We move pallets between production and storage in our own warehouses with driven trucks, and our own workshop repairs them. We want an autonomous electric pallet stacker to take over these runs.

1. Volume: 300 trucks a year.
2. It carries 1,400 kg, centred 600 mm from the fork heel, and raises the fork tops to 1,600 mm. A full laden lift takes no more than 20 s.
3. It takes 1,200 × 800 mm pallets to EN 13698-1 from the short end. On each side of a 145 mm centre block is an opening 227.5 mm wide and 100 mm high, open to the floor. Our set-down stands leave the lowest 150 mm free.
4. It drives at 1.3 m/s empty and 1.0 m/s laden on level concrete, and crosses sills of 4 mm.
5. With forks down it is at most 1,900 mm long, 1,100 mm wide and 2,200 mm high. It turns within a radius of 1,400 mm.
6. It weighs no more than 750 kg with its battery, for our goods lifts.
7. The supply is 48 V. One charge lasts ten hours at ten pallets an hour, each carried 60 m, raised fully, and followed by 60 m empty. It recharges within 3.5 hours, with nobody plugging it in.
8. It finds its way without tracks or wires in the floor.
9. It stops for people in both directions of travel, to ISO 3691-4. A person on either side can stop it.
10. The load must not drop if the power or the lifting drive fails.
11. Floor staff can read its state, and can move it by hand control.
12. Our mechanics change tyres, load wheels, battery and the complete drive without cutting or welding.
13. It works indoors, dry, at 5 to 40 °C.

## Design

**What the pallet and the load demand**

The payload is 13.7 kN, 600 mm ahead of the heel. The first question is what stands under it. A counterbalanced truck has its front wheels at least 100 mm behind the heel, so the load's moment is 1,400 × 0.7 = 980 kg m. With its own centre of mass 1 m behind those wheels it needs 980 kg just to balance, and I have 750. So I put two legs under the forks, with load wheels 735 mm ahead of the heel. The load then stays inside the wheelbase. The pallet is open to the floor and the stands leave 150 mm free, so the legs can follow the forks in.

The price is height. Fork, leg and wheel share the 100 mm opening. I set the lowered fork top at 85 mm. A 10 mm fork plate has its underside at 75 mm, so an 80 mm wheel would hit it; I take 70 mm wheels. Each fork is 180 mm wide and centred 195 mm from the middle, which leaves 15 mm to the outer block and 32.5 mm to the centre block. The fork is an inverted channel over a 142 mm leg, with 9 mm free on each side.

**Forks and legs**

Each fork takes 6.87 kN × 0.6 m = 4.1 kN m at the heel. The 180 × 70 × 10 mm channel has a section modulus of about 24,600 mm³ at its lower edges, so it sees 167 MPa. S355 yields at 355, but at 100 loads a charge the weld at the heel still needs a fatigue sum.

With 970 mm between drive and load axles, the load wheels take 835/970 of the payload, 1,205 kg. With the truck's own share I reckon 6.7 kN per leg, or about 340 kg on each of four rollers rated at 500 kg. The rollers sit in pairs in rocking bogies, so both stay on the floor at a sill. At the leg's root the moment is 6.7 kN × 0.80 m = 5.4 kN m. Two bars of 20 × 43 mm alone would see about 440 MPa. With 12 mm plates between them, top and bottom, the modulus is 41,000 mm³ and the stress 131 MPa. The bars turn up into the chassis with a 65 mm radius. I estimate a peak of 245 MPa there, against a yield of 345; its fatigue life is still to be worked out and tested.

**Reaching 1,600 mm**

A telescopic mast would be lower, but it adds rails, rollers and chains to maintain. A fixed mast ends at 1,840 mm and the whole truck at 1,998 mm, so I keep it fixed. A cylinder acting straight on the carriage would need a 1.5 m stroke, and a closed length greater than that, under a carriage that starts at the floor. Instead, a ram lifts two sheaves, and leaf chains double its stroke.

Payload and carriage pull about 15.3 kN on the chains, so the ram pushes 31 kN. On a 55 mm bore that is 13 MPa before friction; the relief valve opens at 16. The pack's 7 l/min would raise the forks at 98 mm/s, and I rate the lift at 90. The cylinder has a burst valve, and the pack's valves hold the oil when power fails.

The chains pull 40 mm behind the heel, so the payload tips the carriage with 13.7 × 0.64 = 8.8 kN m, and the forks' own weight adds about 0.3. Rollers 230 mm apart in height take about 20 kN each, against a static rating of 56 kN. The mast channel has 16 mm walls and 72 mm flanges. I estimate about 620 MPa of contact stress on its track and first yield at about 640. That leaves 3% on an estimate, so I put it on the test list; if the track indents, the mast needs a channel of higher yield.

**Driving and steering in one wheel**

One steered drive wheel under the nose turns ±90°, so the truck can pivot about the middle of its load axle. The nose then sweeps 735 + 490 = 1,225 mm. Two separately driven wheels could do the same, but with a second traction motor, gearbox and brake where a small steering motor is enough. Sprung casters 600 mm apart steady the nose with 500 N each, which leaves most of its weight on the drive tyre.

The traction motor runs at 3,000 rpm through 24:1 onto a 230 mm wheel, which gives 1.5 m/s. Its 105 N m at the wheel is 913 N of pull. Rolling laden, at 2% of 20.4 kN, takes 408 N.

Turning on the spot is the hard case for steering. About 6 kN on a 75 mm tyre needs roughly 0.6 × 6,000 × 0.075/4 = 68 N m. A 165 W servo gives 0.525 N m, and through 40:1 and 5:1 at 86% that makes 90 N m.

The slewing ring needs a flat seat. I could machine the welded chassis, but that is a large piece to put on a mill 300 times a year. Instead the whole drive hangs on a separate 20 mm plate, machined in one set-up and never welded. Six M10 screws draw it up against three pads on the deck.

**Seeing people**

Two safety lidars stand on the bumper's corners. A third looks toward the forks through an arch in the carriage plate. They report to a safety controller, with the sensing bumper and a stop button on each shoulder. The navigation lidar hangs under a head at the mast's top, about 1.74 m above the floor.

If power fails at full speed, only the brake is left. With 16 N m it would give 16 × 24/0.115 = 3.3 kN, nearly 5 m/s² on the empty truck, and by my estimate that tips it onto its nose. So I take the same brake with fewer springs, for 7 N m: 7 × 24/0.115 = 1.5 kN, or about 2.1 m/s² on the empty truck. A fast stop uses the motor at 2.3 m/s², which takes the empty truck about 0.5 m from full speed; laden, the motor falls behind that ramp and the brake takes over. The laden truck then needs 2,080 × 1.5²/(2 × 1,500) = 1.6 m, and I allow another 0.45 m for 0.3 s of response. The lidar fields are chosen by speed and not by load, so at full speed they reach 2.5 m beyond the bumper and the fork tips, empty or laden. The laden stops must be measured, and the fields lengthened if they need it. At a 0.1 m/s creep the brake's share is 2,080 × 0.1²/(2 × 1,500) = 7 mm, so with 0.1 s of response the stop takes about 17 of the bumper's 19 mm. The 0.3 s allowed above would make it 37 mm, so the response too must be measured, and the creep slowed if it exceeds 0.12 s.

**Making, wiring and mending it**

At 300 a year I avoid dedicated metal tooling. Chassis, mast and carriage are laser-cut plate, sawn channel and tube, welded in a jig. Brackets are cut and folded; pins, stubs and spacers are turned. The steering pinion is hobbed from 42CrMo4. Main cover, console and head are vacuum-formed ABS, which needs a forming tool and a trimming buck each. The two lamp lenses are printed. Motors, gearbox, ring, cylinder, pack, battery, casters and sensors are bought.

Power units share one aluminium plate behind the cover, and the controls share a shelf above the battery. The steered motor's leads stand in a free arch between two clips, so they follow ±90°. The carriage's sensor cable hangs in a loop behind its plate.

Assembly runs: weld and paint, bogies and casters, drive from below, hydraulics, cylinder, carriage from above, chains, electrics, screen and head, covers. With the covers off and its leads unplugged, the battery slides forward onto a lift table after four screws. For work on the wheels the carriage is first raised and propped. Steered to 90°, the drive wheel then leaves through a hatch between the legs. For a load wheel, the bogie is unpinned and lifted out of the leg, and then the axle's spring pins are driven out. As the drive tyre wears, one 2 mm shim comes out over each caster for each 2 mm.

**Check against the brief**

- Volume: the processes suit 300 a year; capacity is to be confirmed.
- Payload and lift: not shown until the mast's track is tested and the fatigue of forks and legs worked out; full lift takes 1,515/90 = 17 s of the 20 allowed. The load wheels are only 390 mm apart, because they must enter the pallet, so the tipping angle at full height is to be calculated, then tested. Travel there is limited to 0.3 m/s.
- Pallet and stands: met; the forks are 15 mm below the opening's top, and legs and load wheels, about 70 mm high, pass under the stands' 150 mm.
- Speed: met by calculation, 1.5 m/s empty or laden against 1.3 and 1.0.
- Sills: partly missed. Rolling over 4 mm is to be tested. From standstill against the sill, one row of load wheels needs about 3.5 kN and the drive peaks at 2.7 kN. The navigation controller therefore backs the truck off by 0.6 m and takes the sill at a run: it may have to creep for 0.35 m, and at the motor's rated pull it then reaches 0.3 m/s within 2,080 × 0.3²/(2 × (913 − 408)) = 0.19 m. The drive wheel stands 0.9 m from the nearer row, so it doesn't meet the sill again. Raising both bogies' pins by 2 mm costs 13.4 × 2 = 27 J, and at 0.3 m/s the truck carries 2,080 × 0.3²/2 = 94 J. This must be tried laden with each row against the sill. With the sill between the rows it has only centimetres of run, so there the trial decides; if it fails, motor and gearbox must be sized for about 3.5 kN at the tyre.
- Size: met, 1,710 × 989 × 1,998 mm with forks down, within 1,900 × 1,100 × 2,200; turning radius about 1,230 mm, within 1,400.
- Mass: I estimate 680 kg against 750. With under a tenth in hand that is no proof; the suppliers' weights must be summed before release, and the truck confirmed on the scale.
- Energy: I estimate 4 kWh for the duty, from a 48 V battery of 5 kWh; to be tested. Side contacts take 40 A, so 105 Ah takes 2.6 hours of the 3.5. Each parking place needs a docking charger, still to be added to the model, for LiFePO4, 48 V and 40 A, with two sprung contacts 825 and 935 mm above the floor. Once docked, the truck connects its charge port, and the charger switches on only when it senses the battery's voltage.
- Navigation: no floor fittings; to be tested on site.
- People: a stop button is in reach on either side, 1.27 m up; stopping for people is to be tested to ISO 3691-4. The nose hides a wedge about 0.3 m long from the corner lidars, so the truck creeps its first 0.35 m at 0.1 m/s after switch-on, and again after anything has been in their fields. Between 20 and 130 mm of lift, forks and pallet cross the rear lidar's plane, and travel forks first is again held to 0.1 m/s.
- Holding the load: valves close on a burst hose or a power failure; to be tested.
- Screen: met, 10.4 inches, about 1.5 m above the floor. Hand control: open. The truck has the socket, but the hand-held control that goes with each truck, on a 3 m lead, isn't in the model yet. It needs hold-to-run buttons for travel, steering and forks, and must speak CAN to the navigation controller, which then drives at 0.3 m/s at most. Lidars, bumper and stop buttons stay live.
- Repairs: met, but the complete drive drops out downwards, so the truck must be raised about 0.6 m.
- Temperature: to be tested, above all the motor drivers under the closed cover.

design.py (build123d, millimetres) builds the pieces and their assembly, and ends with product, the parts list, where each made piece names the folder of its shop programs. Its other words: bodies: what moves as one, the first standing still; joins: how the copies of a body hold; joints: a tree, each at 0 in the pose drawn; stops: copies that meet at the end of a range; couples: gears, screws, belts and cables; rolls: how it runs on the floor; springs: their two ends; cables: drawn only; order: each copy with the way it comes from, and how far; show: about six seconds of the product at work; along: threaded on before the wire is fixed; in_place: wound, tied or threaded where it sits; carries: the load of its use; yearly: how many are made in a year; spec: the ratings, loads, sizes and flows of such a product; drives: what moves each axis; tools: tool points with their payload; unit: two parts of one bought reducer or screw. Part 1 of 5:

FILE: design.py
"""Driverless pallet stacker: 1400 kg at 600 mm, 1600 mm lift, 48 V. x = 0 is the fork heel."""

import functools
import math

from build123d import *


SIDES = (-1, 1)
CLEAR = {4: 4.5, 5: 5.5, 6: 6.6, 8: 9, 10: 11}  # ISO 273 clearance holes
CAP_HEAD = {4: (7, 3), 5: (8.5, 4), 6: (10, 5), 8: (13, 6), 10: (16, 8)}  # ISO 4762 head and key
BUTTON_HEAD = {4: (7.6, 2.2, 2.5), 5: (9.5, 2.75, 3), 6: (10.5, 3.3, 4), 8: (14, 4.4, 5)}  # ISO 7380 head, height and key
PITCH = {4: 0.7, 5: 0.8, 6: 1, 8: 1.25, 10: 1.5, 12: 1, 16: 2, 20: 1.5, 22: 1.5}  # M12, M20 and M22 are fine threads
LEAD_IN, WELD_GAP, TAP_RUN_OUT = 0.5, 0.2, 3
EDGE_BREAK, SMALL_HOLE = 0.3, 22  # on the cut edges that a hand meets, and on holes over this size

# Body in plan
NOSE_X, NOSE_R, CORNER_R = -460, 800, 70
BODY_REAR, SKIRT_HALF, COVER_HALF, DRAFT = -85, 415, 401, 3
ROLL_LAND = 8  # flat between two rolled arcs
SKIRT_Z, SKIRT_T, SKIRT_LEAD_Z = 35, 5, 64
SKIRT_SLOTS = [((-269, 140), (54, 28)), ((-150, 108), (44, 12))]  # place and size; the first passes the lidar's leads
SKIRT_HOLES = [(-295, 204), (-250, 124), (-228, 152), (-228, 124), (-180, 168), (-180, 132)]  # M5, for accessories
SKIRT_CORNER_HOLES, SKIRT_SCREW = [(50, 204), (50, 128)], (36, 102)  # degrees round the corner, and height
STRAP_W, STRAP_T = 14.3, 10

# Bumper and corner lidars
BUMPER_PLAN = dict(half=440, rear=-110, nose=-490, nose_r=830, corner_r=130, splay=-20, land=ROLL_LAND)
BUMPER_Z, BUMPER_H, BUMPER_DEEP = 73, 32, 25 - WELD_GAP
BUMPER_SCREWS = (0.02, 0.12, 0.25, 0.42, 0.58, 0.75, 0.88, 0.98)  # shares of its length
CARRIER_T, CARRIER_NECK, CARRIER_HEAD, BUMPER_LEAD_D = 4, 16, 22, 12  # the hole passes the edge's M8 plug
RAIL_T, RAIL_H, OUTRIGGER_T = 5, 34, 6
OUTRIGGER_Z, OUTRIGGER_SPAN = BUMPER_Z + RAIL_H / 2, (-335, -135)  # it lies on the rail, so that the squeezed edge swells clear of the lidar
OUTRIGGER_SLOT_AT, OUTRIGGER_SLOT = (-239, 441), (66, 18)
LIDAR_W, LIDAR_H, LIDAR_SCAN_Z = 80, 95, 67  # the case and scan plane of a UAM-05LP safety scanner
LIDAR_NOSE_R, LIDAR_WINDOW_H, LIDAR_SPINE = 38, 34, (44, 14)
LIDAR_BACK_HOLES, LIDAR_FRONT_HOLES = ([(28 * s, v) for s in SIDES] for v in (-26, 10))  # M5
LIDAR_PLUG, LIDAR_LEAD_Z = (18, -28), (48, 40)
CORNER_LIDAR = (-288, 447)  # its back to the skirt's slot, as far forward as the bumper shields it
REAR_LIDAR_X, REAR_LIDAR_Z = -50, 45  # it scans over the lowered forks, and under the load from 130 mm of lift

# Mast
MAST_X, MAST_DEEP, MAST_WIDE, MAST_WALL, MAST_HALF = -129.5, 111, 72, 16, 395
MAST_Z, MAST_TOP = 30, 1840
MAST_FRONT, MAST_REAR, MAST_MIDDLE = MAST_X - MAST_DEEP / 2, MAST_X + MAST_DEEP / 2, (MAST_Z + MAST_TOP) / 2
EYE, EYE_D = (-107, 1805), 24
TOP_PLATE = [(-243, MAST_TOP, 4), (MAST_REAR, MAST_TOP, 4), (MAST_REAR, 1660, 4), (-190, 1660, 10), (-250, 1745, 10)]
TOP_PLATE_T = 15
BEAM, BEAM_W, BEAM_WALL = (-218, 1815), 40, 5
CROSS_RAIL, CROSS_RAIL_W, CROSS_RAIL_WALL = (-208, 1775), 20, 2
BEAM_REAR, BEAM_LEAD_Y = BEAM[0] + BEAM_W / 2, -85
TIE_Z, TIE_T, TIE_FRONT = 1180, 20, -205
TIE_TOP = TIE_Z + TIE_T
BACK_T, BACK_TOP, BACK_HALF = 6, 1360, 378
WALL_X, WALL_T, BAY_HALF = -153, 3, 285
WALL_NOTCH = (180, 8)  # it bridges the drive plate

# Forks, carriage and guard; the forks enter an EN 13698-1 pallet
FORK_L, FORK_W, FORK_H, FORK_TOP, FORK_Y = 1220, 180, 70, 85, 195
FORK_T, FORK_BEND_R = 10, 15
CONDUIT_D, CONDUIT_WALL, CONDUIT_L, CONDUIT_Y = 8, 1, 960, 136  # it leads the tip sensor's cable past the load wheels; the plug goes on afterwards
CONDUIT_Z = FORK_TOP - FORK_T - CONDUIT_D / 2
FORK_TAPER_X, FORK_FLANGE_END, FORK_TAPER = 900, 1035, 10
FLAP_ANGLE, FLAP_RELIEF, FLAP_MITRE, FLAP_BEND_L, FLAP_L, FLAP_TIP = 15, 5, 8, 75, 168, (36, 47)  # the flaps that lead into the pallet
TIP_X, TIP_ANGLE, TIP_W = 1135, 22, 56
TIP_SENSOR, TIP_PLATE_W = (1085, 34), 90
LIFT = 1600 - FORK_TOP
LIFT_END = LIFT + 10  # the piston meets its gland here
CARRIAGE_T, CARRIAGE_HALF, CARRIAGE_Z, CARRIAGE_TOP = 25, 375, 45, 575
CARRIAGE_SOLE_HALF, CARRIAGE_STEP, CARRIAGE_STEP_Z, CARRIAGE_NOTCH_Z = 340, 10, 160, (315, 365)
LIDAR_WAY_HALF, LIDAR_WAY_TOP = 66, REAR_LIDAR_Z + LIDAR_H + 10  # open below, so that the rising plate never crosses the rear lidar's view
CHAIN_WINDOW_HALF, CHAIN_WINDOW_Z = 90, (345, 490)  # a spanner reaches the anchor nuts through it
DOUBLER_T, DOUBLER_Y, DOUBLER_TOP = 20, 84, 250
DOUBLER_ARCH = 95  # it passes the leg's root radius and the tip sensor's lead
ARM_Y, ARM_T, ARM_FRONT, ARM_TOP = 308, 20, -170, 420
ARM_TARGET_TOP = 345  # the lift switches sense the cheek's front edge up to this height
# Both pairs of rollers stay in the channels: at the end of the stroke the upper pair runs 20 mm under the top of the mast
ROLLER_Z, ROLLER_D, ROLLER_W, ROLLER_EDGE, ROLLER_RACE, ROLLER_PLAY = (65, 295), 77.7, 52, 1.5, 56, 0.3
ROLLER_SET = (-0.55, 0.55)  # each stub is set toward the flange that its roller bears on, so the forks lie level
ROLLER_AT = [(MAST_X + shift, z) for shift, z in zip(ROLLER_SET, ROLLER_Z)]
ROLLER_WELL = (50, 60)  # the lower roller dips into the foot plate
STUB_D, STUB_COLLAR_D, STUB_COLLAR, STUB_SEAT = 40, 52, 5, 40
ROLLER_Y = ARM_Y + ARM_T / 2 + STUB_COLLAR
STUB_ROWS = [(STUB_D, 6 - ARM_T, 0), (STUB_COLLAR_D, 0, STUB_COLLAR), (STUB_D + 0.02, STUB_COLLAR, STUB_COLLAR + STUB_SEAT)]  # seat m5
LUG_Z, LUG_HALF, LUG_FRONT, LUG_WAIST, LUG_T = 400, 105, -62, -36, 20
# Lugs on the cheeks and blocks on the mast keep the carriage in; they meet only if it is pushed up past the end of the stroke
STOP_BLOCK, STOP_LUG, STOP_LUG_HOLES, STOP_GAP = (62, 100, 20), (32, 80, 25), [(0, -20), (0, 20)], 5
STOP_LUG_AT = (-53, MAST_TOP - STOP_BLOCK[1] - STOP_GAP - LIFT_END - STOP_LUG[1] / 2)
GUARD_D, GUARD_WALL, GUARD_HALF, GUARD_TOP, GUARD_R = 25, 2, 360, 982, 50
GUARD_X, GUARD_Z = GUARD_D / 2 - CARRIAGE_T, CARRIAGE_TOP + 5
RUNG_Z, RUNG_W, RUNG_T = (612, 770), 25, 6
GUARD_TAB, GUARD_TAB_Z, GUARD_SCREW_Z = (30, 160, 12), 570, (510, 555)
PALLET_SWITCH_D, PALLET_FLANGE, PALLET_HOLES = 30, (64, 32, 3), [(0, -24), (0, 24)]
PALLET_SWITCH_AT = (352, 104)  # the pallet's corner block and end board meet it
PLUNGER_D, PLUNGER_COLLAR, PLUNGER_TRAVEL = 22, (26, 12, 14), 10  # the pallet pushes it flush and stops on the carriage plate
JUNCTION, FORK_BOX = (60, 40, 36), (-246, 530)
WIRE_TAB, WIRE_TAB_Z = (52, 24, 6), 500

# Chassis, legs and passive wheels
DECK_Z, DECK_T, DECK_REAR, DECK_HALF = 315, 20, -56, 290
DECK_TOP = DECK_Z + DECK_T
DECK_WAY, SEAT_WAY, REAR_WAY = (-228, 348), (-218, 383), (-92, 98)  # cable holes
FRAME_T, WING_Y, BULKHEAD_X, BULKHEAD_Z, BULKHEAD_T = 12, 150, -66, 140, 6  # the bulkhead's seams end above the leg's root radius
WING_X = MAST_FRONT - FRAME_T
WHEEL_WAY_HALF, WHEEL_WAY_TOP = 119, 250  # steered to 90 degrees, the drive wheel comes out between the legs
HATCH_X, HATCH_HALF, HATCH_Z, HATCH_TOP, HATCH_T = BULKHEAD_X + BULKHEAD_T, 168, 20, 262, 3
HATCH_SCREWS = [(155 * s, z) for s in SIDES for z in (155, 240)]
LEG_W, LEG_Z, LEG_TOP, LEG_BAR_T, LEG_FRONT, LEG_END = 142, 18, 61, 20, -150, 842  # the lowered fork clears it by 6 mm or more
LEG_GAP = LEG_W - 2 * LEG_BAR_T
WEB_T, WEB_END, LEG_NOSE_H, LEG_ROOT_R = 12, 630, 20, 65  # the web's seams are ground flush
LEG_BEVEL = 9  # 45 degree weld bevel, open below, where the leg's bars and floor butt on the foot plate
AXLE_X, TANDEM, PIN_D, SPRING_PIN = 735, 50, 20, (4, 40)
LOAD_WHEEL_D, LOAD_WHEEL_W, HUB_D, HUB_BORE = 70, 80, 58, 41
ROCKER_T, ROCKER_H, SHIM_T, SPACER_D = 8, 40, 2, 26
AXLE_D, BOGIE_PIN_D, SPACER_PLAY, SEAT_GRIP = PIN_D - 0.02, PIN_D - 0.06, 0.5, 0.02  # axle g6, bearing seats N7
AXLE_L, AXLE_Z = LOAD_WHEEL_W + 2 * (SHIM_T + ROCKER_T), LOAD_WHEEL_D / 2
WHEEL_BEARING, SHEAVE_BEARING = (20, 28.6, 47, 14), (30, 41, 62, 16)  # 6204 and 6206: bore, inner ring, outside, width
CASTER, CASTER_H, CASTER_D, CASTER_W, CASTER_TRAIL = (-291, 300), 180, 115, 55, 28
CASTER_PLATE, CASTER_SEAT = (110, 135, 8), (-352, 228)
CASTER_CROWN, CASTER_POT_D, KINGPIN = 130, 76, [(30, 130, 135), (44, 135, 140)]
KINGPIN_ROOM = [(30.2, 130, 134.9), (44.2, 134.9, 140.1)]
# Each caster presses with 500 N as drawn, 130 N fully out and 870 N fully in; the rest of the nose's weight stays on the drive wheel
CASTER_TRAVEL, CASTER_PISTON = 6, [(56, 130.1, 145), (68, 145, 149), (56, 149, 169)]
CASTER_SPRING_D, CASTER_SPRING_WIRE, CASTER_SPRING_TURNS = 30, 4.5, 4.5  # 62 N/mm, ends closed and ground
CASTER_SPRING_Z, CASTER_SPRING_FITTED = 143, 33  # its free length is 41
CASTER_SHIMS, CASTER_SHIM_T = 3, 2  # one comes out for each 2 mm that the drive tyre wears
CASTER_SHELF_Z = CASTER_H + CASTER_SHIMS * CASTER_SHIM_T
CASTER_HOLES = [(40 * a, 52.5 * b) for a in SIDES for b in SIDES]

# Steered drive; heights are from the floor
DRIVE_X, DRIVE_D, DRIVE_W = -235, 230, 75
DRIVE_Z = DRIVE_D / 2
MODULE, RING_TEETH, PINION_TEETH, BACKLASH = 3, 90, 18, 0.2
STEER_REACH, STEER_TURN = MODULE * (RING_TEETH + PINION_TEETH) / 2, 4 * 360 / RING_TEETH  # the pinion stands four teeth ahead of the axle
STEER_AT = (DRIVE_X - STEER_REACH * math.sin(math.radians(STEER_TURN)), STEER_REACH * math.cos(math.radians(STEER_TURN)))
# The drive is built on a machined plate, which rises into the deck's opening and bears on three pads; a dummy plate holds the pads for welding
DRIVE_PLATE_EDGE = [(-207, 205, 10), (-330, 205, 20), (-385, 30, 10), (-425, 30, 10)]
DRIVE_PLATE_R, DRIVE_PLATE_GAP = 110, 1
DRIVE_PAD, DRIVE_PAD_HOLES = (50, 110, 10), [(-12, -15), (-12, 15)]
DRIVE_PADS = [*(Pos(-209, 175 * s) for s in SIDES), Pos(-422, 0) * Rot(0, 0, 180)]
RING_Z, RING_H, RING_BORE, RING_PILOT, RING_RACE = 283, 28, 156, 170, 218
RING_PCD, RING_SCREWS = 194, 8
RING_SEAT_D, RING_SEAT_DEEP = 226, 1  # faced under the drive plate
RING_SEAT_Z = DECK_Z + RING_SEAT_DEEP
CASE_PCD, CASE_ANGLES, CASE_FLANGE = 240, (0, 36, 144, 180, 216, 252, 288, 324), (260, 12)
MOTOR_D, MOTOR_L, MOTOR_PCD, MOTOR_ANGLES, MOTOR_SHAFT = 132, 227, 116, (0, 180, 240, 300), 19
MOTOR_TOP, MOTOR_LEAD_R = RING_Z + MOTOR_L, 74
BRAKE_D, BRAKE_L, BRAKE_PCD, ENCODER_D, ENCODER_L = 128, 48, 112, 50, 24
ENCODER_HOLES = [(-32, 0), (32, 0)]
COUNTER_Y, HELICAL_RATIO, GEAR_RATIO = 72, 3.5, 24
WHEEL_PCD, WHEEL_FACE, WHEEL_WEB = 80, -20, 13
HOME_R, HOME_FLAG = 152, (162, 30)
PINION_Z, PINION_W, PINION_L, PINION_HUB, PINION_BORE, PINION_SCREW_Z = 285, 26, 42, 44, 20, 34
KEY_W, KEY_L, KEY_Z, KEY_FLOOR, KEYWAY_TO = 6, 28, 26, 6.5, 12.8  # DIN 6885 A
PINION_RECESS, END_WASHER, END_THREAD = (27, 10), (26, CLEAR[6], 3), 16  # an end screw draws the pinion to the shaft's shoulder
SHAFT_END = PINION_RECESS[1] + 0.5
STEER_FLANGE, STEER_PILOT, STEER_L, STEER_ENCODER_D = (84, 10), 64, 215, 54
STEER_REDUCER, STEER_FRAME, STEER_RATIO = (80, 85), (60, 100), 40  # across and long; with the ring's 5:1 the steering has 200:1
STEER_HOLES = [(35 * a, 35 * b) for a in SIDES for b in SIDES]
RING_BALL_Z, RING_BALL_R, RIM_D, MOTOR_KEY_TO, BRAKE_DISC = 299, 4, 180, 12, (96, 9)

# Inside the gearbox and the traction motor: rows of (diameter, from, to) and half sections
INPUT_HOUSING, INPUT_ROOM = [(76, 238, 275)], [(40, 243, 278), (60, 278, RING_Z)]
COUNTER_HOUSING = [(62, 175, 238), (128, 238, 275)]
COUNTER_ROOM = [(32, 180, 198), (52, 198, 213), (44, 213, 223), (52, 223, 238), (32, 238, 243), (117, 243, 270)]
AXLE_HOUSING = [(90, -6, 43), (160, 43, 111), (76, 111, 128)]
AXLE_ROOM = [(52, -6, 1), (44, 1, 5), (72, 5, 23), (62, 23, 50), (146, 50, 104), (52, 104, 120), (30, 120, 123)]
INPUT_PINION, INPUT_BORE = [(31.6, 246, 268)], MOTOR_SHAFT - SEAT_GRIP
COUNTERSHAFT = [(0, 165), (7, 165), (10, 184), (12.5, 190), (12.5, 246), (55.8, 246), (55.8, 267), (0, 267)]
OUTPUT_SHAFT = [(0, -30), (22.5, -30), (22.5, WHEEL_FACE), (55, WHEEL_FACE), (55, -8), (17.5, -8), (17.5, 88), (50, 88), (50, 79.4),
                (68.5, 82.4), (68.5, 100), (12.5, 100), (12.5, 121), (0, 121)]
HUB_BEARING, TAIL_BEARING, COUNTER_BEARING, HUB_SEAL = (72, 35.1, 18), (52, 25.1, 16), (52, 25.1, 15), (52, 35.05, 7)
MOTOR_BEARING = (52, 25.1, 15)
STATOR_ROOM = [(30, -3, 5), (52, 5, 20), (104, 20, 45), (71, 45, 180), (104, 180, 205), (52, 205, 220), (30, 220, MOTOR_L)]
ROTOR = [(MOTOR_SHAFT, -37, -15), (25, -15, 20.1), (32, 20.1, 45), (70, 45, 180), (32, 180, 204.9), (25, 204.9, MOTOR_L + 0.2),
         (MOTOR_SHAFT, MOTOR_L + 0.2, MOTOR_L + BRAKE_L + 4), (10, MOTOR_L + BRAKE_L + 4, MOTOR_L + BRAKE_L + 14)]

# Inside the steering gear motor, from its flange: rows of (diameter, from, to)
STEER_ROOM = [(PINION_BORE + 5.1, -5, 20), (60.2, 20, 40.2), (14.1, 40.2, 110), (31, 110, 152), (10.1, 152, 201)]
STEER_ROTOR = [(14, 40.6, 111), (30, 111, 151), (10, 151, 200)]

# Lift
RAM_X, BARREL_D, BORE_D, ROD_D, BARREL_L = -85, 65, 55, 40, 915
RAM_STROKE = 770
RAM_SPARE = RAM_STROKE - LIFT_END / 2  # the chains are set to leave this much under the piston when the carriage is down
BARREL_FOOT, PISTON_L, PORT_Z, PORT_Y = 35, 40, 20, -52
FOOT_SPIGOT, FOOT_SPIGOT_L, FOOT_SEAT_DEEP, FOOT_THREAD = 25, 7, 8, 16
CROSSHEAD, CROSSHEAD_Z, ROD_SPIGOT = (50, 86, 75), 1270, (30, 25)
SHEAVE_Z, SHEAVE_D, SHEAVE_RIM_D, SHEAVE_W, SHEAVE_GROOVE = 1320, 78, 94, 36, 26
SHAFT_L, CIRCLIP = 180, (28.6, 1.5, 1.6)  # DIN 471 30: groove diameter, ring, groove width
CHAIN_Y, CHAIN_H = 65, 12  # leaf chain BL446
SHAFT_D, GROOVE_Y, SHEAVE_BORE, SHEAVE_SPACER_D = SHEAVE_BEARING[0] - 0.02, CHAIN_Y + SHEAVE_W / 2, 56, 38
SHEAVE_SPACER_L = SHEAVE_W - 2 * SHEAVE_BEARING[3]
CROSSHEAD_SCREW_Z = (13, SHEAVE_Z - CROSSHEAD_Z)
CHAIN_R = (SHEAVE_D + CHAIN_H) / 2
ANCHOR_D, ANCHOR_HOLE, ANCHOR_HEAD, ANCHOR_L = 16, 17, 40, 65
ANCHOR_RISE = 23  # free thread, to level the chains and take up their stretch
ANCHOR_NUT, LOCK_NUT = (24, 14.8), (24, 8)  # ISO 4032 and ISO 4035 M16
CLAMP_T, CLAMP_R, CLAMP_HOLES = 8, 42, [(-14, -48), (-14, 48)]
PACK, PACK_PAD, PAD_R = (-235, -175, 555), (90, 70, 8), 5
PACK_HOLES = [(32 * a, 22 * b) for a in SIDES for b in SIDES]
PACK_BOLTS, PACK_BOLT_L = [(-46, 0), (46, 0)], 12
VALVE, PUMP_MOTOR = (-25, -73), (114, 180)
TANK, TANK_Y, FILLER, FILLER_D, FILLER_H = (154, 170, 162), -18, (-57, -85), 28, 20  # 4 l; the ram takes 1.8 l
HOSE_D, HOSE_R, HOSE_TURN, HOSE_BORE, PORT_DEEP, PORT_HOLE = 14, 100, 120, 6, 15, 36  # the hole passes a socket on the adaptor
PORT_THREAD, UNION_THREAD, PIPE_PITCH = (16.66, 12), (13.16, 11), 1.337  # ISO 228 G3/8 and G1/4: diameter and length
ADAPTOR_HEX, UNION_NUT, HOSE_NECK_D, FERRULE = (22, 8), (19, 18), 10, (20, 30)
UNION_START, UNION_SEAT = ADAPTOR_HEX[1] + 3, ADAPTOR_HEX[1] + UNION_THREAD[1]
HOSE_END_L = HOSE_R * math.tan(math.radians(90 - HOSE_TURN / 2))  # from the pump's port to where the hose begins to bend
HOSE_Y = PACK[1] + HOSE_END_L
REEL, REEL_SIZE, REEL_WIRE_X = (-88, 220), (60, 90, 60), -66
SENSOR_D, SENSOR_L, SENSOR_GAP = 12, 45, 2  # M12 x 1 barrels
CARRY_LIFT = 250  # a load travels this high
LOW_SWITCH_Z = MAST_Z + CARRY_LIFT + 15  # the cheek leaves it just over the carrying height

# Body frame and electrics
SIDE_Y, SIDE_T, SIDE_FRONT, SIDE_TOP = 377, 5, -300, 1170
PANEL = [(-292, 600, 6), (-186, 600, 3), (-186, 1030, 3), (-292, 1030, 6)]
PANEL_T, PANEL_WINDOW, PANEL_WINDOW_Z = 6, (46, 236), 855
PANEL_SCREWS = [(-252, 700), (-252, 965)]
SWITCH_X, SWITCH_Z, SWITCH_HOLE, SWITCH_D, SWITCH_DEEP = -216, (935, 885, 825), 22.3, 22, 42  # IEC 60947-5-1 holes
ISOLATOR, ISOLATOR_Z = (48, 48, 50), 756  # on the far side; a blanking plug closes the near side's hole
CHARGE_BLOCK, CHARGE_Z, CHARGE_HOLES = (40, 180, 10), 880, [(-10, -20), (10, 20)]
CONTACT, CONTACT_PITCH, CONTACT_SUNK = (30, 56, 8), 110, 3
CONTACT_BUSH_D, CONTACT_BUSH_T, CONTACT_BUSH_PLAY = 36, 9, 0.2  # its flange stands between the side plate and the cable lug
CONTACT_FLOOR, CABLE_LUG_DEEP = CHARGE_BLOCK[2] - CONTACT_SUNK, SIDE_T + CONTACT_BUSH_T + CONTACT_BUSH_PLAY
CONTACT_SLEEVE_D, CONTACT_SLEEVE_HOLE, CONTACT_SLEEVE_L = 11.8, 12, CONTACT_FLOOR + CABLE_LUG_DEEP
CABLE_LUG_W, CABLE_LUG_T, CABLE_LUG_L, CABLE_LUG_REACH, CABLE_LUG_BARREL = 12, 2, 22, 12, (8, 5.5, 14)  # tube lug for 16 mm2
EAR, EAR_T = 12, 4  # mounting flanges of the electrical units
TRAY_TOP, TRAY_T, TRAY_FRONT, TRAY_HALF, TRAY_LIP = 790, 4, -316, 278, 30
POST_Y, POST_W, POST_T = 270, 28, 8
POST_X = TRAY_FRONT - POST_T
# The battery is a drawer: it slides off a lift table onto two runners, and its front plate is screwed to the posts
BATTERY, BATTERY_PLUG, BATTERY_FRONT = (154, 500, 375), (130, 870), (2 * POST_Y + POST_W, 300)
BATTERY_SCREW_Z, BATTERY_SLOT_L = (830, 1080), 14
HANDLE_Y, HANDLE_Z, HANDLE_REACH, HANDLE_D = 210, (80, 205), 46, 12  # bow handles on its front
RUNNER, RUNNER_FLOOR, RUNNER_PLAY, RUNNER_FLARE, RUNNER_HOLES = (146, 52, 12), 5, 1.5, (20, 5), [(-45, 14), (45, 14)]
BATTERY_X, BATTERY_Z = POST_X - EAR_T + BATTERY[0] / 2, TRAY_TOP + RUNNER_FLOOR
WELD_NUT, WELD_NUT_HOLE = (11, 5), 8  # DIN 929 M6
MOUNT_T, MOUNT_HALF, MOUNT_Z, MOUNT_TOP, MOUNT_SCREW_Z = 6, 285, 390, 785, (410, 600, 700)  # the battery slides out over it
MOUNT_X = POST_X - MOUNT_T
BIG_DRIVER, SMALL_DRIVER, CONTROLLER, SAFETY_UNIT = (120, 170, 60), (60, 130, 60), (170, 96, 56), (130, 90, 60)
BUSBAR, FUSE, CONTACTOR, RESISTOR = (460, 30, 34), (60, 30, 34), (44, 50, 60), (50, 16, 16)
PUMP_DRIVER_AT, TRACTION_DRIVER_AT, STEERING_DRIVER_AT = (PACK[1], 485), (175, 485), (48, 505)
CONVERTER_AT, BUSBAR_AT, FUSE_AT, RESISTOR_AT = (-50, 505), (0, 660), (210, 768), (70, 768)
CONTACTORS_AT = [(150, 722), (RESISTOR_AT[0], 722)]
GROMMET_HOLE, SHELF_HOLE, LEAD_HOLE, GROMMET_Z, STEERING_LEAD_Y = 30, 22, 20, 616, 100
GLAND_D, GLAND_THREAD, GLAND_FLATS, GLAND_H, LOOP_CABLE_D = 20, 9, 24, 27, 8  # EN 62444 M20 x 1.5
WALL_WAY = (REEL[1], DECK_TOP + REEL_SIZE[2] / 2)  # leads of height encoder and rear lidar
SHELF_T, SHELF_HALF, SHELF_FRONT, SHELF_UNIT_Y, SOCKET_X = 5, 296, -354, 197, -256  # the controls stand under the console
SHELF_TOP = TIE_Z + SHELF_T
BOARD, STANDOFF_H = (190, 90, 1.6), 12
BOARD_HOLES = [(88 * a, 38 * b) for a in SIDES for b in SIDES] + [(-30, 22), (30, 22), (18, -38)]
BOARD_SOCKETS = [(2, 6), (1, 2), (2, 2), (1, 3), (2, 3), (2, 1), (1, 5), (2, 4), (1, 4)]  # Micro-Fit 3.0 rows and columns: no plug fits another
BOARD_PLUGS, PLUG_PITCH, PEG_Y = len(BOARD_SOCKETS) - 1, 20, 40.3  # the last socket, for the lamps, faces the nose
BOARD_SOCKETS_AT = [*((((BOARD_PLUGS - 1) / 2 - k) * PLUG_PITCH, PEG_Y) for k in range(BOARD_PLUGS)), (0, -PEG_Y)]
BOARD_PEGS = [(u + s * (1.5 * columns - 3.65), v) for (_, columns), (u, v) in zip(BOARD_SOCKETS, BOARD_SOCKETS_AT)
              for s in (SIDES if columns > 3 else (0,))]
ARCH_D, ARCH_REACH, ARCH_TOP, ARCH_FOOT = 22, 20, 730, (303, 545)  # the steered motor's leads arch free between two clips
ARCH_RING, ARCH_TAB_X, ARCH_TAB_W, ARCH_CLIP_Z = (128, 84, 3), -62, 24, 37

# Covers
SHELL_T = 5
COVER_Z, FLARE_Z, FLARE_H, FLARE_SWEEP, COVER_LIP_R = 338, 402, 28, 36, 14
COVER_TOP, COVER_TOP_R = [(-480, 996), (-372, 1042), (-325, 1192), (-40, 1246)], (50, 30)
COVER_REAR = -197
KNEE_BREAK = 0.5  # the forming tool's edge under the flare is eased
COVER_EDGE = [(COVER_REAR, 1260), (COVER_REAR, 1012, 14), (-280, 984, 20), (-268, 692, 30), (COVER_REAR, 618, 30),
              (-193, 408, 8), (-88, 400, 36), (-88, 320)]
ROOF_EDGE, ROOF_CUT_Z = [(-180, -366), (-333, -366, 40), (-333, 366, 40), (-180, 366)], 1130
COVER_SCREWS = [(SKIRT_HALF, -132, 362), (COVER_HALF, -210, 1112)]
COVER_RECESSES, RECESS_DEEP = [(24, 0), (30, 25)], 2  # round each screw: width, and how far it runs on to the rear
BOSS_D, BOSS_L = 16, 12
WASHER, LARGE_WASHER = (12, 6.4, 1.6), (18, 6.4, 1.6)  # ISO 7089 and ISO 7093 M6
CONSOLE_GAP, CONSOLE_REAR, CONSOLE_BLEND, LEDGE_Z = 3, -192, 5, 1208
CONSOLE_BASE = dict(z0=990, lean=DRAFT, rise=0, slope=12, radius=20, half=400, nose=-456)
CONSOLE_POD = dict(z0=1205, lean=16, rise=22, slope=22, radius=12, half=372, nose=-388, nose_r=2400, corner_r=60)
CONSOLE_HUMP = dict(z0=1275, lean=20, rise=90, slope=12, radius=12, half=200, nose=-305, nose_r=900, corner_r=60)
CONSOLE_SCREW, STOP_BUTTON, CONSOLE_LUG = (-208, 1231), (-285, 1270), (32, 24, 6)
STOP_HEAD = [(0, 11), (10, 11), (10, 18), (20, 20, 1), (20, 33, 7), (0, 36)]
LENS = [(-106, 1044, 6), (-34, 1044, 22), (4, 1090, 50), (28, 1168, 10), (-42, 1160, 45)]
LENS_RIB = [(-70, 1060, 2), (-60, 1060, 2), (-34, 1112, 60), (4, 1148, 2), (-6, 1148, 2), (-42, 1116, 60)]
LENS_VIEW, LENS_T, BOND = 45, 4, 0.1
LAMP_ANGLE, LAMP_Z, LAMP_D, LAMP_FLANGE, LAMP_BACK = 24.5, 1096, 14, 24, 6
HARNESS_D, HARNESS_NOTCH, HARNESS_Y, CLIP_Z = 10, (-199, 310), 358, (1490, 1640)
CLIP_REACH, CLIP_WALL, MAST_THREAD, BACK_SCREW = 15, 1.2, 10, (366, 1348)
HARNESS_X = MAST_FRONT - HARNESS_D / 2 - CLIP_WALL
HARNESS_EDGE = [(HARNESS_NOTCH[0] + u, HARNESS_NOTCH[1] + v, r) for u, v, r in ((20, -8, 0), (-10, -8, 6), (-10, 8, 6), (20, 8, 0))]

# Screen
SCREEN, SCREEN_X, SCREEN_Z, BEZEL_T, SCREEN_BACK_T = (280, 254, 46), -232, 1488, 1.5, 4
SCREEN_WINDOW, DISPLAY, DISPLAY_RISE = (222, 176), (246, 200, 45), 10
SCREEN_SCREW_X, SCREEN_SCREW_Z = -198, (-70, 95)
SCREEN_FOOT, SCREEN_FOOT_HOLES = (180, 1312), [(-70, 1336), (0, 1336), (70, 1336)]
VESA = [(37.5 * a, 37.5 * b) for a in SIDES for b in SIDES]  # VESA 75
SCREEN_LEAD = (105, 1420)
BACK_WAYS = [(PLUG_PITCH / 2, 1220), (180, 1220)]  # leads of carriage and display

# Head
HEAD_Z, HEAD_TOP, HEAD_FRONT, HEAD_REAR, HEAD_HALF = 1760, 1998, -410, -190, 208
HEAD_NOSE_HALF, HEAD_CHEEK, HEAD_CROWN_HALF, HEAD_SHOULDER, HEAD_BROW = 50, 43, 60, 52, (-400, 1944, 55)
HEAD_R, HEAD_T = 22, 3
HEAD_EDGE = [(-243, HEAD_Z - 15), (-243, 1860, 22), (HEAD_REAR + 15, 1860)]
HEAD_SLOT, HEAD_SLOT_Z = (19, 76, 6), 1890
HEAD_SCREW = (180, 1805)  # along the cheek, and height
BRACKET_T, BRACKET_HALF, BRACKET_ARCH, BRACKET_TAB = 4, 195, (1872, 52, 1986), (28, 60)
HEAD_BOLT_Y, GUARD_BOLT_Y = (-170, -50, 50, 170), (-120, 120)
LIDAR_GUARD_Z, LIDAR_GUARD_HALF, LIDAR_GUARD_FRONT, LIDAR_GUARD_ARM = 1718, 165, -345, 50
NAV_X, NAV_BODY, NAV_DOME, NAV_HOLE = -298, (80, 80, 70), (64, 54), 70
NAV_HOLES = [(32 * a, 32 * b) for a in SIDES for b in SIDES]
LEVEL_PLATE, LEVEL_HOLES = (90, 140, 4), [(-30, -58), (30, -58), (0, 58)]
CAMERA, CAMERA_X, CAMERA_STAND = (22, 25, 90), -374, (36, 28, 2)
CAMERA_HOLES, CAMERA_FOOT = (-22, 22), (18, 100)
CAMERA_FOOT_HOLES = [(19, -42), (19, 42)]  # their screws' heads stand under the head's nose
PUCK, PUCK_D, PUCK_H, PUCK_HOLES = (-266, 112), 44, 28, [(0, -12), (0, 12)]
HEAD_BOX_Z = 1860
HEAD_FLOOR = HEAD_Z + BRACKET_T
LEVEL_Z = HEAD_FLOOR + STANDOFF_H

UP = (Align.CENTER, Align.CENTER, Align.MIN)
CUT = Mode.SUBTRACT


# Geometry that several pieces share

def sin(degrees):
    return math.sin(math.radians(degrees))


def cos(degrees):
    return math.cos(math.radians(degrees))


def tan(degrees):
    return math.tan(math.radians(degrees))


def bolt_circle(pcd, angles):
    angles = [360 * k / angles for k in range(angles)] if isinstance(angles, int) else angles
    return [(pcd / 2 * cos(a), pcd / 2 * sin(a)) for a in angles]


def outline(corners):
    """A closed sketch through corners (u, v) or (u, v, radius)."""
    area = sum(a[0] * b[1] - a[1] * b[0] for a, b in zip(corners, [*corners[1:], corners[0]]))
    with BuildSketch() as sketch:
        Polygon(*[c[:2] for c in corners][::1 if area > 0 else -1], align=None)
        for corner in corners:
            if len(corner) > 2 and corner[2]:
                fillet(sketch.vertices().sort_by_distance((*corner[:2], 0))[0], corner[2])
    return sketch.sketch


def symmetric(corners, across=0):
    """The corners and their mirror images; across is the coordinate that changes sign."""
    return [*corners, *(tuple(-v if k == across else v for k, v in enumerate(c)) for c in corners[::-1])]


def beside(line, distance, radii):
    """The corners of a line with rounded bends, moved to its right."""
    ways = [(Vector(b) - Vector(a)).normalized() for a, b in zip(line, line[1:])]
    rights = [Vector(w.Y, -w.X) for w in (ways[0], *ways, ways[-1])]
    turns = [0, *(r + math.copysign(1, a.cross(b).Z) * distance for r, a, b in zip(radii, ways, ways[1:])), 0]
    points = [Vector(p) + (m + n) * (distance / (1 + m.dot(n))) for p, m, n in zip(line, rights, rights[1:])]
    return [(p.X, p.Y, r) for p, r in zip(points, turns)]


def folded(line, t, radius=None):
    """The section of a bent sheet about its middle line; the inner radius is t unless given."""
    radii = [(radius or t) + t / 2] * len(line)
    return outline(beside(line, t / 2, radii) + beside(line, -t / 2, radii)[::-1])


def steps(rows, bore=0):
    """The half section of a round piece from rows (diameter, from, to), to revolve about z."""
    outer = [p for d, a, b in rows for p in ((d / 2, a), (d / 2, b))]
    return Plane.XZ * outline([(bore / 2, rows[0][1]), *outer, (bore / 2, rows[-1][2])])


def holes(points, d):
    """Round holes in the sketch that is being drawn."""
    with Locations(*points):
        Circle(d / 2, mode=CUT)


def rounds(places, d, length, mode=Mode.ADD):
    """Cylinders that start at the places and run along their z."""
    with Locations(*places):
        Cylinder(d / 2, length, align=UP, mode=mode)


def blind_threads(places, d, depth):
    """Tapped holes with the drill's run-out under them."""
    rounds(places, d, depth, CUT)
    rounds(places, d - PITCH[d], depth + TAP_RUN_OUT, CUT)


def rims(part, d):
    """The outermost two circular edges of that diameter."""
    edges = part.edges().filter_by(GeomType.CIRCLE).filter_by(lambda e: abs(2 * e.radius - d) < 1e-4).sort_by(Axis.Z)
    return [edges[0], edges[-1]]


def is_cut_out(wire):
    return wire.length > math.pi * SMALL_HOLE


def break_edges(piece, size, only=None):
    """Chamfers on a sheet's outline and cut-outs, on both its sides; size 0 leaves the piece as it is cut."""
    if not size:
        return
    rest, edges = list(piece.faces().sort_by(SortBy.AREA)), []
    for _ in SIDES:
        skin = [rest.pop()]
        for face in skin:
            small = [e for wire in face.inner_wires() if not is_cut_out(wire) for e in wire.edges()]
            for edge in face.edges():
                other = next((f for f in rest if edge in f.edges()), None)
                if other and other.normal_at(edge @ 0.5).get_angle(face.normal_at(edge @ 0.5)) < 1:
                    rest.remove(other)
                    skin.append(other)
                elif other and edge not in small:
                    edges.append(edge)
    chamfer(list(filter(only, edges)), size)


def facing(at, way, x_dir=None):
    """A place whose z points along way."""
    return Plane(at, x_dir=x_dir, z_dir=way).location


def lengthwise(y, t):
    """For a plate drawn in x and z, with its middle at y."""
    return Plane.XZ.offset(-y - t / 2).location


def crosswise(x):
    """For a plate drawn in y and z, with its front face at x."""
    return Plane.YZ.offset(x).location


def level(z, t, side=1):
    """For a plate drawn in x and y; the near one is turned over."""
    return Pos(0, 0, z) if side > 0 else Pos(0, 0, z + t) * Rot(180, 0, 0)


def noseward(x, at):
    """For a unit that stands on a cross plate and faces the nose."""
    return facing((x, *at), (-1, 0, 0), (0, -1, 0))


def nose_line(half, inset=0, rear=BODY_REAR, nose=NOSE_X, nose_r=NOSE_R, corner_r=CORNER_R, splay=DRAFT, land=0, square=False):
    """Side, corner, nose arc, corner and side in plan, from the near rear end to the far one."""
    hub, out, along = Vector(nose + nose_r, 0), Vector(-sin(splay), cos(splay)), Vector(cos(splay), sin(splay))
    reach = (Vector(BODY_REAR, half) - hub).dot(out) - corner_r
    centre = hub + out * reach - along * math.sqrt((nose_r - corner_r) ** 2 + land**2 - reach**2)
    radial = (centre - hub).normalized().rotate(Axis.Z, math.degrees(math.atan2(land, nose_r - corner_r)))
    a, b, c = hub + radial * (nose_r - inset), centre + radial * (corner_r - inset), centre + out * (corner_r - inset)
    d = c + along * ((rear - c.X - square * inset * out.X) / along.X)
    a2, b2, c2, d2 = (Vector(p.X, -p.Y) for p in (a, b, c, d))
    with BuildLine() as line:
        Line(d2, c2)
        RadiusArc(c2, b2, corner_r - inset)
        RadiusArc(a2, a, nose_r - inset)
        RadiusArc(b, c, corner_r - inset)
        Line(c, d)
        if land:
            Line(b2, a2)
            Line(a, b)
    return line.wire()


def plan(half, inset=0, **shape):
    """All that lies inside a nose line."""
    line = nose_line(half, inset, **shape)
    face = Face(Wire([*line.edges(), Edge.make_line(line @ 1, line @ 0)]))
    return face if face.normal_at().Z > 0 else -face


def band(inset, t, **shape):
    """A rolled strip along a nose line, seen from above."""
    outer, inner = (nose_line(inset=i, square=True, **shape) for i in (inset, inset + t))
    ends = [Edge.make_line(*(w.vertices().group_by(Axis.X)[-1].sort_by(Axis.Y)[k] for w in (outer, inner))) for k in (0, 1)]
    face = Face(Wire([*outer.edges(), *inner.edges(), *ends]))
    return face if face.normal_at().Z > 0 else -face


def on_flank(half, x, z, side, lean=0, z0=0, **_):
    """A place on the flat side of the skirt, the cover or a tier of the console, facing out."""
    y = half + (x - BODY_REAR) * tan(DRAFT) - (z - z0) * tan(lean) / cos(DRAFT)
    way = (-sin(DRAFT) * cos(lean), side * cos(DRAFT) * cos(lean), sin(lean))
    return facing((x, side * y, z), way, (cos(DRAFT), side * sin(DRAFT), 0))


def on_corner(angle, z, side):
    """A place on the skirt's rounded corner, facing out."""
    centre = nose_line(SKIRT_HALF, land=ROLL_LAND).edges().filter_by(GeomType.CIRCLE).sort_by(Axis.Y)[-1].arc_center
    out = Vector(-sin(angle), side * cos(angle))
    return facing(Vector(centre.X, side * centre.Y, z) + out * CORNER_R, out)


def on_shelf(size, y):
    """For a unit that lies on the control shelf with its sockets to the rear."""
    return Pos(SOCKET_X - size[1] / 2, y, SHELF_TOP) * Rot(0, 0, -90)


def on_bumper(share):
    """A place on the bumper rail's outer face, facing out."""
    line = nose_line(inset=BUMPER_DEEP, square=True, **BUMPER_PLAN)
    at, out = line @ share, (line % share).cross(Vector(0, 0, 1))
    return facing(at + Vector(0, 0, BUMPER_Z), out * math.copysign(1, out.dot(at - Vector(DRIVE_X, 0))), (0, 0, 1))


def on_cheek(side, z):
    """A place on the head's cheek, in line with its screw, facing out."""
    out = Vector(-cos(HEAD_CHEEK), side * sin(HEAD_CHEEK))
    along = Vector(sin(HEAD_CHEEK), side * cos(HEAD_CHEEK))
    at = Vector(HEAD_FRONT, side * HEAD_NOSE_HALF, z) + along * HEAD_SCREW[0] - out * (z - HEAD_Z) * tan(DRAFT)
    return facing(at, out * cos(DRAFT) + Vector(0, 0, sin(DRAFT)), along)


def lamp_place(side):
    radius = NOSE_R - (LAMP_Z - CONSOLE_BASE["z0"]) * tan(DRAFT)
    out = Vector(-cos(LAMP_ANGLE), side * sin(LAMP_ANGLE))
    return facing(Vector(CONSOLE_BASE["nose"] + NOSE_R, 0, LAMP_Z) + out * radius, out * cos(DRAFT) + Vector(0, 0, sin(DRAFT)))


def sunk(places, depth):
    return [place * Pos(0, 0, -depth) for place in places]


def pattern(places, points, z=0, turn=Rot()):
    return [place * Pos(*at, z) * turn for place in places for at in points]


def ear_holes(size):
    """The screw holes in the flanges of an electrical unit."""
    rows = (0,) if size[1] < 100 else (EAR - size[1] / 2, size[1] / 2 - EAR)
    return [(s * (size[0] + EAR) / 2, v) for s in SIDES for v in rows]


def unit_base(size):
    with BuildSketch() as base:
        RectangleRounded(size[0] + 2 * EAR, size[1], 3)
        holes(ear_holes(size), CLEAR[4])
    return base.sketch


def gear(teeth):
    """A spur gear with 20 degree involute flanks and a tooth on +x."""
    pitch = MODULE * teeth / 2
    base, tip, root = pitch * cos(20), pitch + MODULE, pitch - 1.25 * MODULE
    start = max(base, root)

    def point(r, side, k):
        pressure = math.acos(min(base / r, 1))
        half = (math.pi * MODULE / 2 - BACKLASH) / (2 * pitch) + tan(20) - math.radians(20) - math.tan(pressure) + pressure
        return Vector(r, 0).rotate(Axis.Z, 360 * k / teeth + side * math.degrees(half))

    edges = []
    for k in range(teeth):
        for side in SIDES:
            edges.append(Edge.make_three_point_arc(*(point(r, side, k) for r in (start, (start + tip) / 2, tip))))
            if root < base:
                edges.append(Edge.make_line(point(root, side, k), point(base, side, k)))
        edges += [Edge.make_line(point(tip, -1, k), point(tip, 1, k)), Edge.make_line(point(root, 1, k), point(root, -1, k + 1))]
    face = Face(Wire(edges))
    return face if face.normal_at().Z > 0 else -face


COVER_PLACES = [on_flank(*screw, s) for screw in COVER_SCREWS for s in SIDES]
CONSOLE_PLACES = [on_flank(x=CONSOLE_SCREW[0], z=CONSOLE_SCREW[1], side=s, **CONSOLE_BASE) for s in SIDES]
STOP_PLACES = [on_flank(x=STOP_BUTTON[0], z=STOP_BUTTON[1], side=s, **CONSOLE_POD) for s in SIDES]
LAMP_PLACES = [lamp_place(s) for s in SIDES]
HEAD_PLACES = [on_cheek(s, HEAD_SCREW[1]) for s in SIDES]
BUMPER_PLACES = [on_bumper(share) for share in BUMPER_SCREWS]
BUMPER_LEAD = min((on_bumper(share) for share in (0.07, 0.93)), key=lambda place: place.position.Y)
SKIRT_MOUNTS = [on_flank(SKIRT_HALF, *at, s) for s in SIDES for at in SKIRT_HOLES] + [on_corner(*at, s) for s in SIDES for at in SKIRT_CORNER_HOLES]
SKIRT_SCREWS = [on_corner(*SKIRT_SCREW, s) for s in SIDES]
SKIRT_LEAD = on_flank(SKIRT_HALF, SEAT_WAY[0], SKIRT_LEAD_Z, -1) * Pos(0, 0, -SKIRT_T)  # for the bumper's lead
MOUNTED_UNITS = [(BIG_DRIVER, PUMP_DRIVER_AT), (BIG_DRIVER, TRACTION_DRIVER_AT), (SMALL_DRIVER, STEERING_DRIVER_AT),
                 (SMALL_DRIVER, CONVERTER_AT), (BUSBAR, BUSBAR_AT), (FUSE, FUSE_AT), (RESISTOR, RESISTOR_AT),
                 *((CONTACTOR, at) for at in CONTACTORS_AT)]
UNIT_SCREWS = [(at[0] + u, at[1] + v) for size, at in MOUNTED_UNITS for u, v in ear_holes(size)]
SAFETY_PLACE, BOARD_PLACE, CONTROLLER_PLACE = on_shelf(SAFETY_UNIT, -SHELF_UNIT_Y), on_shelf(BOARD, 0), on_shelf(CONTROLLER, SHELF_UNIT_Y)

SHELF_SCREWS = pattern([SAFETY_PLACE], ear_holes(SAFETY_UNIT)) + pattern([CONTROLLER_PLACE], ear_holes(CONTROLLER))
BOARD_SCREWS = pattern([BOARD_PLACE], BOARD_HOLES)
MOUNT_SCREWS = [(s * POST_Y, z) for s in SIDES for z in MOUNT_SCREW_Z]
MOUNT_WAYS = [(y, GROMMET_Z) for y in (PACK[1], STEERING_LEAD_Y)]
BACK_SCREWS = [(s * BACK_SCREW[0], BACK_SCREW[1]) for s in SIDES]
FORK_BOX_SCREWS = [(FORK_BOX[0] + u, FORK_BOX[1] + v) for u, v in ear_holes(JUNCTION)]
HEAD_BOX_SCREWS = [(u, HEAD_BOX_Z + v) for u, v in ear_holes(JUNCTION)]
PALLET_SCREWS = [(PALLET_SWITCH_AT[0] + u, PALLET_SWITCH_AT[1] + v) for u, v in PALLET_HOLES]
STOP_LUG_SCREWS = [(STOP_LUG_AT[0] + u, STOP_LUG_AT[1] + v) for u, v in STOP_LUG_HOLES]
BATTERY_SCREWS = [(s * POST_Y, z) for s in SIDES for z in BATTERY_SCREW_Z]
RUNNERS = [Pos((TRAY_FRONT + WALL_X) / 2, s * (BATTERY[1] / 2 + RUNNER_PLAY)) * Rot(0, 0, 90 - 90 * s) for s in SIDES]
LOW_CLIP = (HARNESS_NOTCH[1] - CLIP_REACH, BACK_SCREW[1])
GUARD_SCREWS = [(s * GUARD_HALF, z) for s in SIDES for z in GUARD_SCREW_Z]
REEL_HOLES = [(0, s * (REEL_SIZE[1] + EAR) / 2) for s in SIDES]
PUCK_SCREWS = [(PUCK[0] + u, s * PUCK[1] + v) for s in SIDES for u, v in PUCK_HOLES]
CAMERA_FOOT_SCREWS = [(CAMERA_X + u, v) for u, v in CAMERA_FOOT_HOLES]


# Chassis

def drive_plate_plan(gap=0):
    """The drive plate's outline; with a gap, the deck's opening."""
    with BuildSketch() as sketch:
        add(outline(symmetric(DRIVE_PLATE_EDGE, 1)))
        with Locations((DRIVE_X, 0)):
            Circle(DRIVE_PLATE_R)
        fillet([sketch.vertices().sort_by_distance((DRIVE_X, s * DRIVE_PLATE_R))[0] for s in SIDES], 10)
        if gap:
            offset(amount=gap)
    return sketch.sketch


def make_deck():
    with BuildPart() as deck:
        with BuildSketch():
            add(plan(SKIRT_HALF, SKIRT_T + WELD_GAP, rear=MAST_FRONT, land=ROLL_LAND))
            add(outline(symmetric([(MAST_FRONT, DECK_HALF), (DECK_REAR, DECK_HALF)], 1)))
            add(drive_plate_plan(DRIVE_PLATE_GAP), mode=CUT)
            holes([(RAM_X, 0)], CLEAR[10])
            holes([*symmetric([DECK_WAY], 1), REAR_WAY], GROMMET_HOLE)
            holes(symmetric([(REEL[0] + u, REEL[1] + v) for u, v in REEL_HOLES], 1), 6)  # the near pair only holds it for milling
        extrude(amount=DECK_T)
        rounds([(RAM_X, 0, DECK_T - FOOT_SEAT_DEEP)], FOOT_SPIGOT, FOOT_SEAT_DEEP, CUT)
        chamfer(rims(deck, FOOT_SPIGOT)[1], LEAD_IN)
    return deck.part


def make_drive_plate():
    with BuildPart() as plate:
        with BuildSketch():
            add(drive_plate_plan())
            holes([(DRIVE_X, 0)], RING_PILOT)
            holes([(DRIVE_X + u, v) for u, v in bolt_circle(RING_PCD, RING_SCREWS)], CLEAR[10])
            holes([STEER_AT], STEER_PILOT)
            holes(pattern([Pos(STEER_AT)], STEER_HOLES), 6)
            holes(pattern([Pos(STEER_AT[0], -STEER_AT[1])], STEER_HOLES[::2]), 6)  # this pair only holds it for milling
            holes([(DRIVE_X - HOME_R, 0)], SENSOR_D)
            holes(pattern(DRIVE_PADS, DRIVE_PAD_HOLES), CLEAR[10])
        extrude(amount=DECK_T)
        rounds([(DRIVE_X, 0, 0)], RING_SEAT_D, RING_SEAT_DEEP, CUT)
        chamfer([rims(plate, RING_PILOT)[0], rims(plate, STEER_PILOT)[1]], LEAD_IN)
    return plate.part


def make_drive_pad():
    with BuildPart() as pad:
        with BuildSketch():
            RectangleRounded(*DRIVE_PAD[:2], PAD_R)
            holes(DRIVE_PAD_HOLES, 10)
        extrude(amount=DRIVE_PAD[2])
    return pad.part


def make_leg_bar(edge_break=EDGE_BREAK):
    nose_z = (LEG_Z + LEG_TOP - LEG_NOSE_H) / 2
    with BuildPart() as bar:
        with BuildSketch():
            add(outline([(LEG_FRONT, MAST_Z), (BULKHEAD_X, MAST_Z), (BULKHEAD_X, LEG_Z + LEG_BEVEL),
                         (BULKHEAD_X + LEG_BEVEL, LEG_Z), (LEG_END - 40, LEG_Z, 20),
                         (LEG_END, nose_z), (LEG_END, nose_z + LEG_NOSE_H), (LEG_END - 40, LEG_TOP, 20),
                         (BULKHEAD_X, LEG_TOP, LEG_ROOT_R), (BULKHEAD_X, DECK_Z), (LEG_FRONT, DECK_Z)]))
            holes([(AXLE_X, AXLE_Z)], PIN_D)
        extrude(amount=LEG_BAR_T)
        rounds([facing((AXLE_X, LEG_Z, LEG_BAR_T / 2), (0, 1, 0))], SPRING_PIN[0], LEG_TOP - LEG_Z, CUT)
        break_edges(bar, edge_break)
    return bar.part


def make_leg_web():
    with BuildPart() as web:
        Box(WEB_END - LEG_FRONT, LEG_GAP, WEB_T, align=(Align.MIN, Align.CENTER, Align.MIN))
    return web.part


def make_leg_floor(edge_break=EDGE_BREAK, bevel=LEG_BEVEL):
    with BuildPart() as floor:
        Box(WEB_END - BULKHEAD_X, LEG_GAP, WEB_T, align=(Align.MIN, Align.CENTER, Align.MIN))
        if bevel:
            chamfer(floor.edges().group_by(Axis.X)[0].sort_by(Axis.Z)[0], bevel)
        break_edges(floor, edge_break)
    return floor.part


def make_leg_nose():
    with BuildPart() as nose:
        Box(LEG_GAP, LEG_NOSE_H, FRAME_T, align=UP)
    return nose.part


def make_foot_plate():
    inner, outer = FORK_Y - LEG_W / 2 - 8, MAST_HALF + 8
    with BuildPart() as plate:
        with BuildSketch():
            add(outline([(WING_X, WING_Y), (LEG_FRONT + 15, inner), (BULKHEAD_X, inner), (BULKHEAD_X, outer, 10), (WING_X, outer)]))
            with Locations((MAST_X, MAST_HALF - MAST_WALL - ROLLER_WELL[1] / 2)):
                RectangleRounded(*ROLLER_WELL, 6, mode=CUT)
        extrude(amount=FRAME_T)
    return plate.part


def make_wing_plate():
    outer = SKIRT_HALF + (WING_X - BODY_REAR) * tan(DRAFT) - SKIRT_T - 0.1
    with BuildPart() as wing:
        with BuildSketch():
            add(outline([(WING_Y, MAST_Z), (outer, MAST_Z), (outer, DECK_Z), (WING_Y, DECK_Z)]))
            holes([(ARM_Y - 5, LOW_SWITCH_Z)], SENSOR_D)
        extrude(amount=FRAME_T)
    return wing.part


def make_bulkhead():
    half = [(WHEEL_WAY_HALF, WHEEL_WAY_TOP, 60), (WHEEL_WAY_HALF, BULKHEAD_Z), (DECK_HALF, BULKHEAD_Z, 6), (DECK_HALF, DECK_Z)]
    with BuildPart() as plate:
        with BuildSketch():
            add(outline(symmetric(half)))
            holes(HATCH_SCREWS, 5)
        extrude(amount=BULKHEAD_T)
    return plate.part


def make_wheel_hatch(edge_break=EDGE_BREAK):
    """A shelf, lanced and bent toward the forks, carries the rear lidar."""
    t, apron, root, jamb = HATCH_T, WHEEL_WAY_HALF - 3, REAR_LIDAR_Z - 12, LIDAR_W / 2 + 5
    half = [(apron, HATCH_Z, 6), (apron, BULKHEAD_Z, 3), (HATCH_HALF, BULKHEAD_Z, 6), (HATCH_HALF, HATCH_TOP, 6)]
    middle, tab = REAR_LIDAR_X - HATCH_X, REAR_LIDAR_Z - t / 2
    with BuildPart() as hatch:
        with BuildSketch():
            add(outline(symmetric(half)))
            add(outline(symmetric([(jamb, root), (jamb, REAR_LIDAR_Z + LIDAR_H + 3, 4)])), mode=CUT)
            holes(HATCH_SCREWS, CLEAR[5])
        extrude(amount=t)
        extrude(Plane.YZ * folded([(root, t / 2), (tab, t / 2), (tab, middle + LIDAR_W / 2)], t), LIDAR_W / 2, both=True)
        rounds([facing((u, REAR_LIDAR_Z, middle + v), (0, -1, 0)) for u, v in LIDAR_FRONT_HOLES], CLEAR[5], t, CUT)
        break_edges(hatch, edge_break)
    return hatch.part


def make_caster_shelf():
    with BuildPart() as seat:
        with BuildSketch():
            add(plan(SKIRT_HALF, SKIRT_T + WELD_GAP, rear=WING_X, land=ROLL_LAND))
            with Locations(CASTER_SEAT):
                Rectangle(SKIRT_HALF, SKIRT_HALF, align=Align.MIN, mode=Mode.INTERSECT)
            holes([(CASTER[0] + u, CASTER[1] + v) for u, v in CASTER_HOLES], 10)
            holes([SEAT_WAY], SHELF_HOLE)
        extrude(amount=FRAME_T)
    return seat.part


def make_caster_shim():
    with BuildPart() as shim:
        with BuildSketch():
            RectangleRounded(*CASTER_PLATE[:2], 10)
            holes(CASTER_HOLES, CLEAR[10])
        extrude(amount=CASTER_SHIM_T)
    return shim.part


def make_skirt(edge_break=EDGE_BREAK):
    with BuildPart() as skirt:
        extrude(Pos(0, 0, SKIRT_Z) * band(0, SKIRT_T, half=SKIRT_HALF, land=ROLL_LAND), DECK_TOP - SKIRT_Z)
        for side in SIDES:
            for at, size in SKIRT_SLOTS:
                with BuildSketch(Plane(on_flank(SKIRT_HALF, *at, side))):
                    SlotOverall(*size)
                extrude(amount=-SKIRT_T, mode=CUT)
        rounds(sunk(SKIRT_MOUNTS, SKIRT_T + 1), 5, SKIRT_T + 2, CUT)
        rounds(sunk(SKIRT_SCREWS, SKIRT_T + 1), 8, SKIRT_T + 2, CUT)
        rounds([SKIRT_LEAD], LEAD_HOLE, SKIRT_T, CUT)
        break_edges(skirt, edge_break)
        if edge_break:
            with Locations(*sunk(SKIRT_MOUNTS, edge_break)):
                Cone(5 / 2, 5 / 2 + 1, 1, align=UP, mode=CUT)  # countersinks
    return skirt.part


def make_skirt_filler():
    with BuildPart() as strap:
        Box(STRAP_W, DECK_TOP - SKIRT_Z, STRAP_T, align=UP)
    return strap.part


def make_bumper_rail(edge_break=EDGE_BREAK):
    with BuildPart() as rail:
        extrude(Pos(0, 0, BUMPER_Z - RAIL_H / 2) * band(BUMPER_DEEP, RAIL_T, **BUMPER_PLAN), RAIL_H)
        rounds(sunk(BUMPER_PLACES, RAIL_T + 1), 4, RAIL_T + 2, CUT)
        rounds(sunk([BUMPER_LEAD], RAIL_T + 1), BUMPER_LEAD_D, RAIL_T + 2, CUT)
        break_edges(rail, edge_break)
    return rail.part


def make_outrigger():
    with BuildPart() as plate:
        with BuildSketch():
            add(plan(inset=BUMPER_DEEP + RAIL_T / 2, **BUMPER_PLAN))
            add(plan(SKIRT_HALF, -WELD_GAP, land=ROLL_LAND), mode=CUT)
            with Locations((OUTRIGGER_SPAN[0], 0)):
                Rectangle(OUTRIGGER_SPAN[1] - OUTRIGGER_SPAN[0], 2 * SKIRT_HALF, align=Align.MIN, mode=Mode.INTERSECT)
            holes(pattern([Pos(CORNER_LIDAR) * Rot(0, 0, DRAFT)], LIDAR_BACK_HOLES), CLEAR[5])
            with Locations(OUTRIGGER_SLOT_AT):
                SlotOverall(*OUTRIGGER_SLOT, mode=CUT)
        extrude(amount=OUTRIGGER_T)
    return plate.part
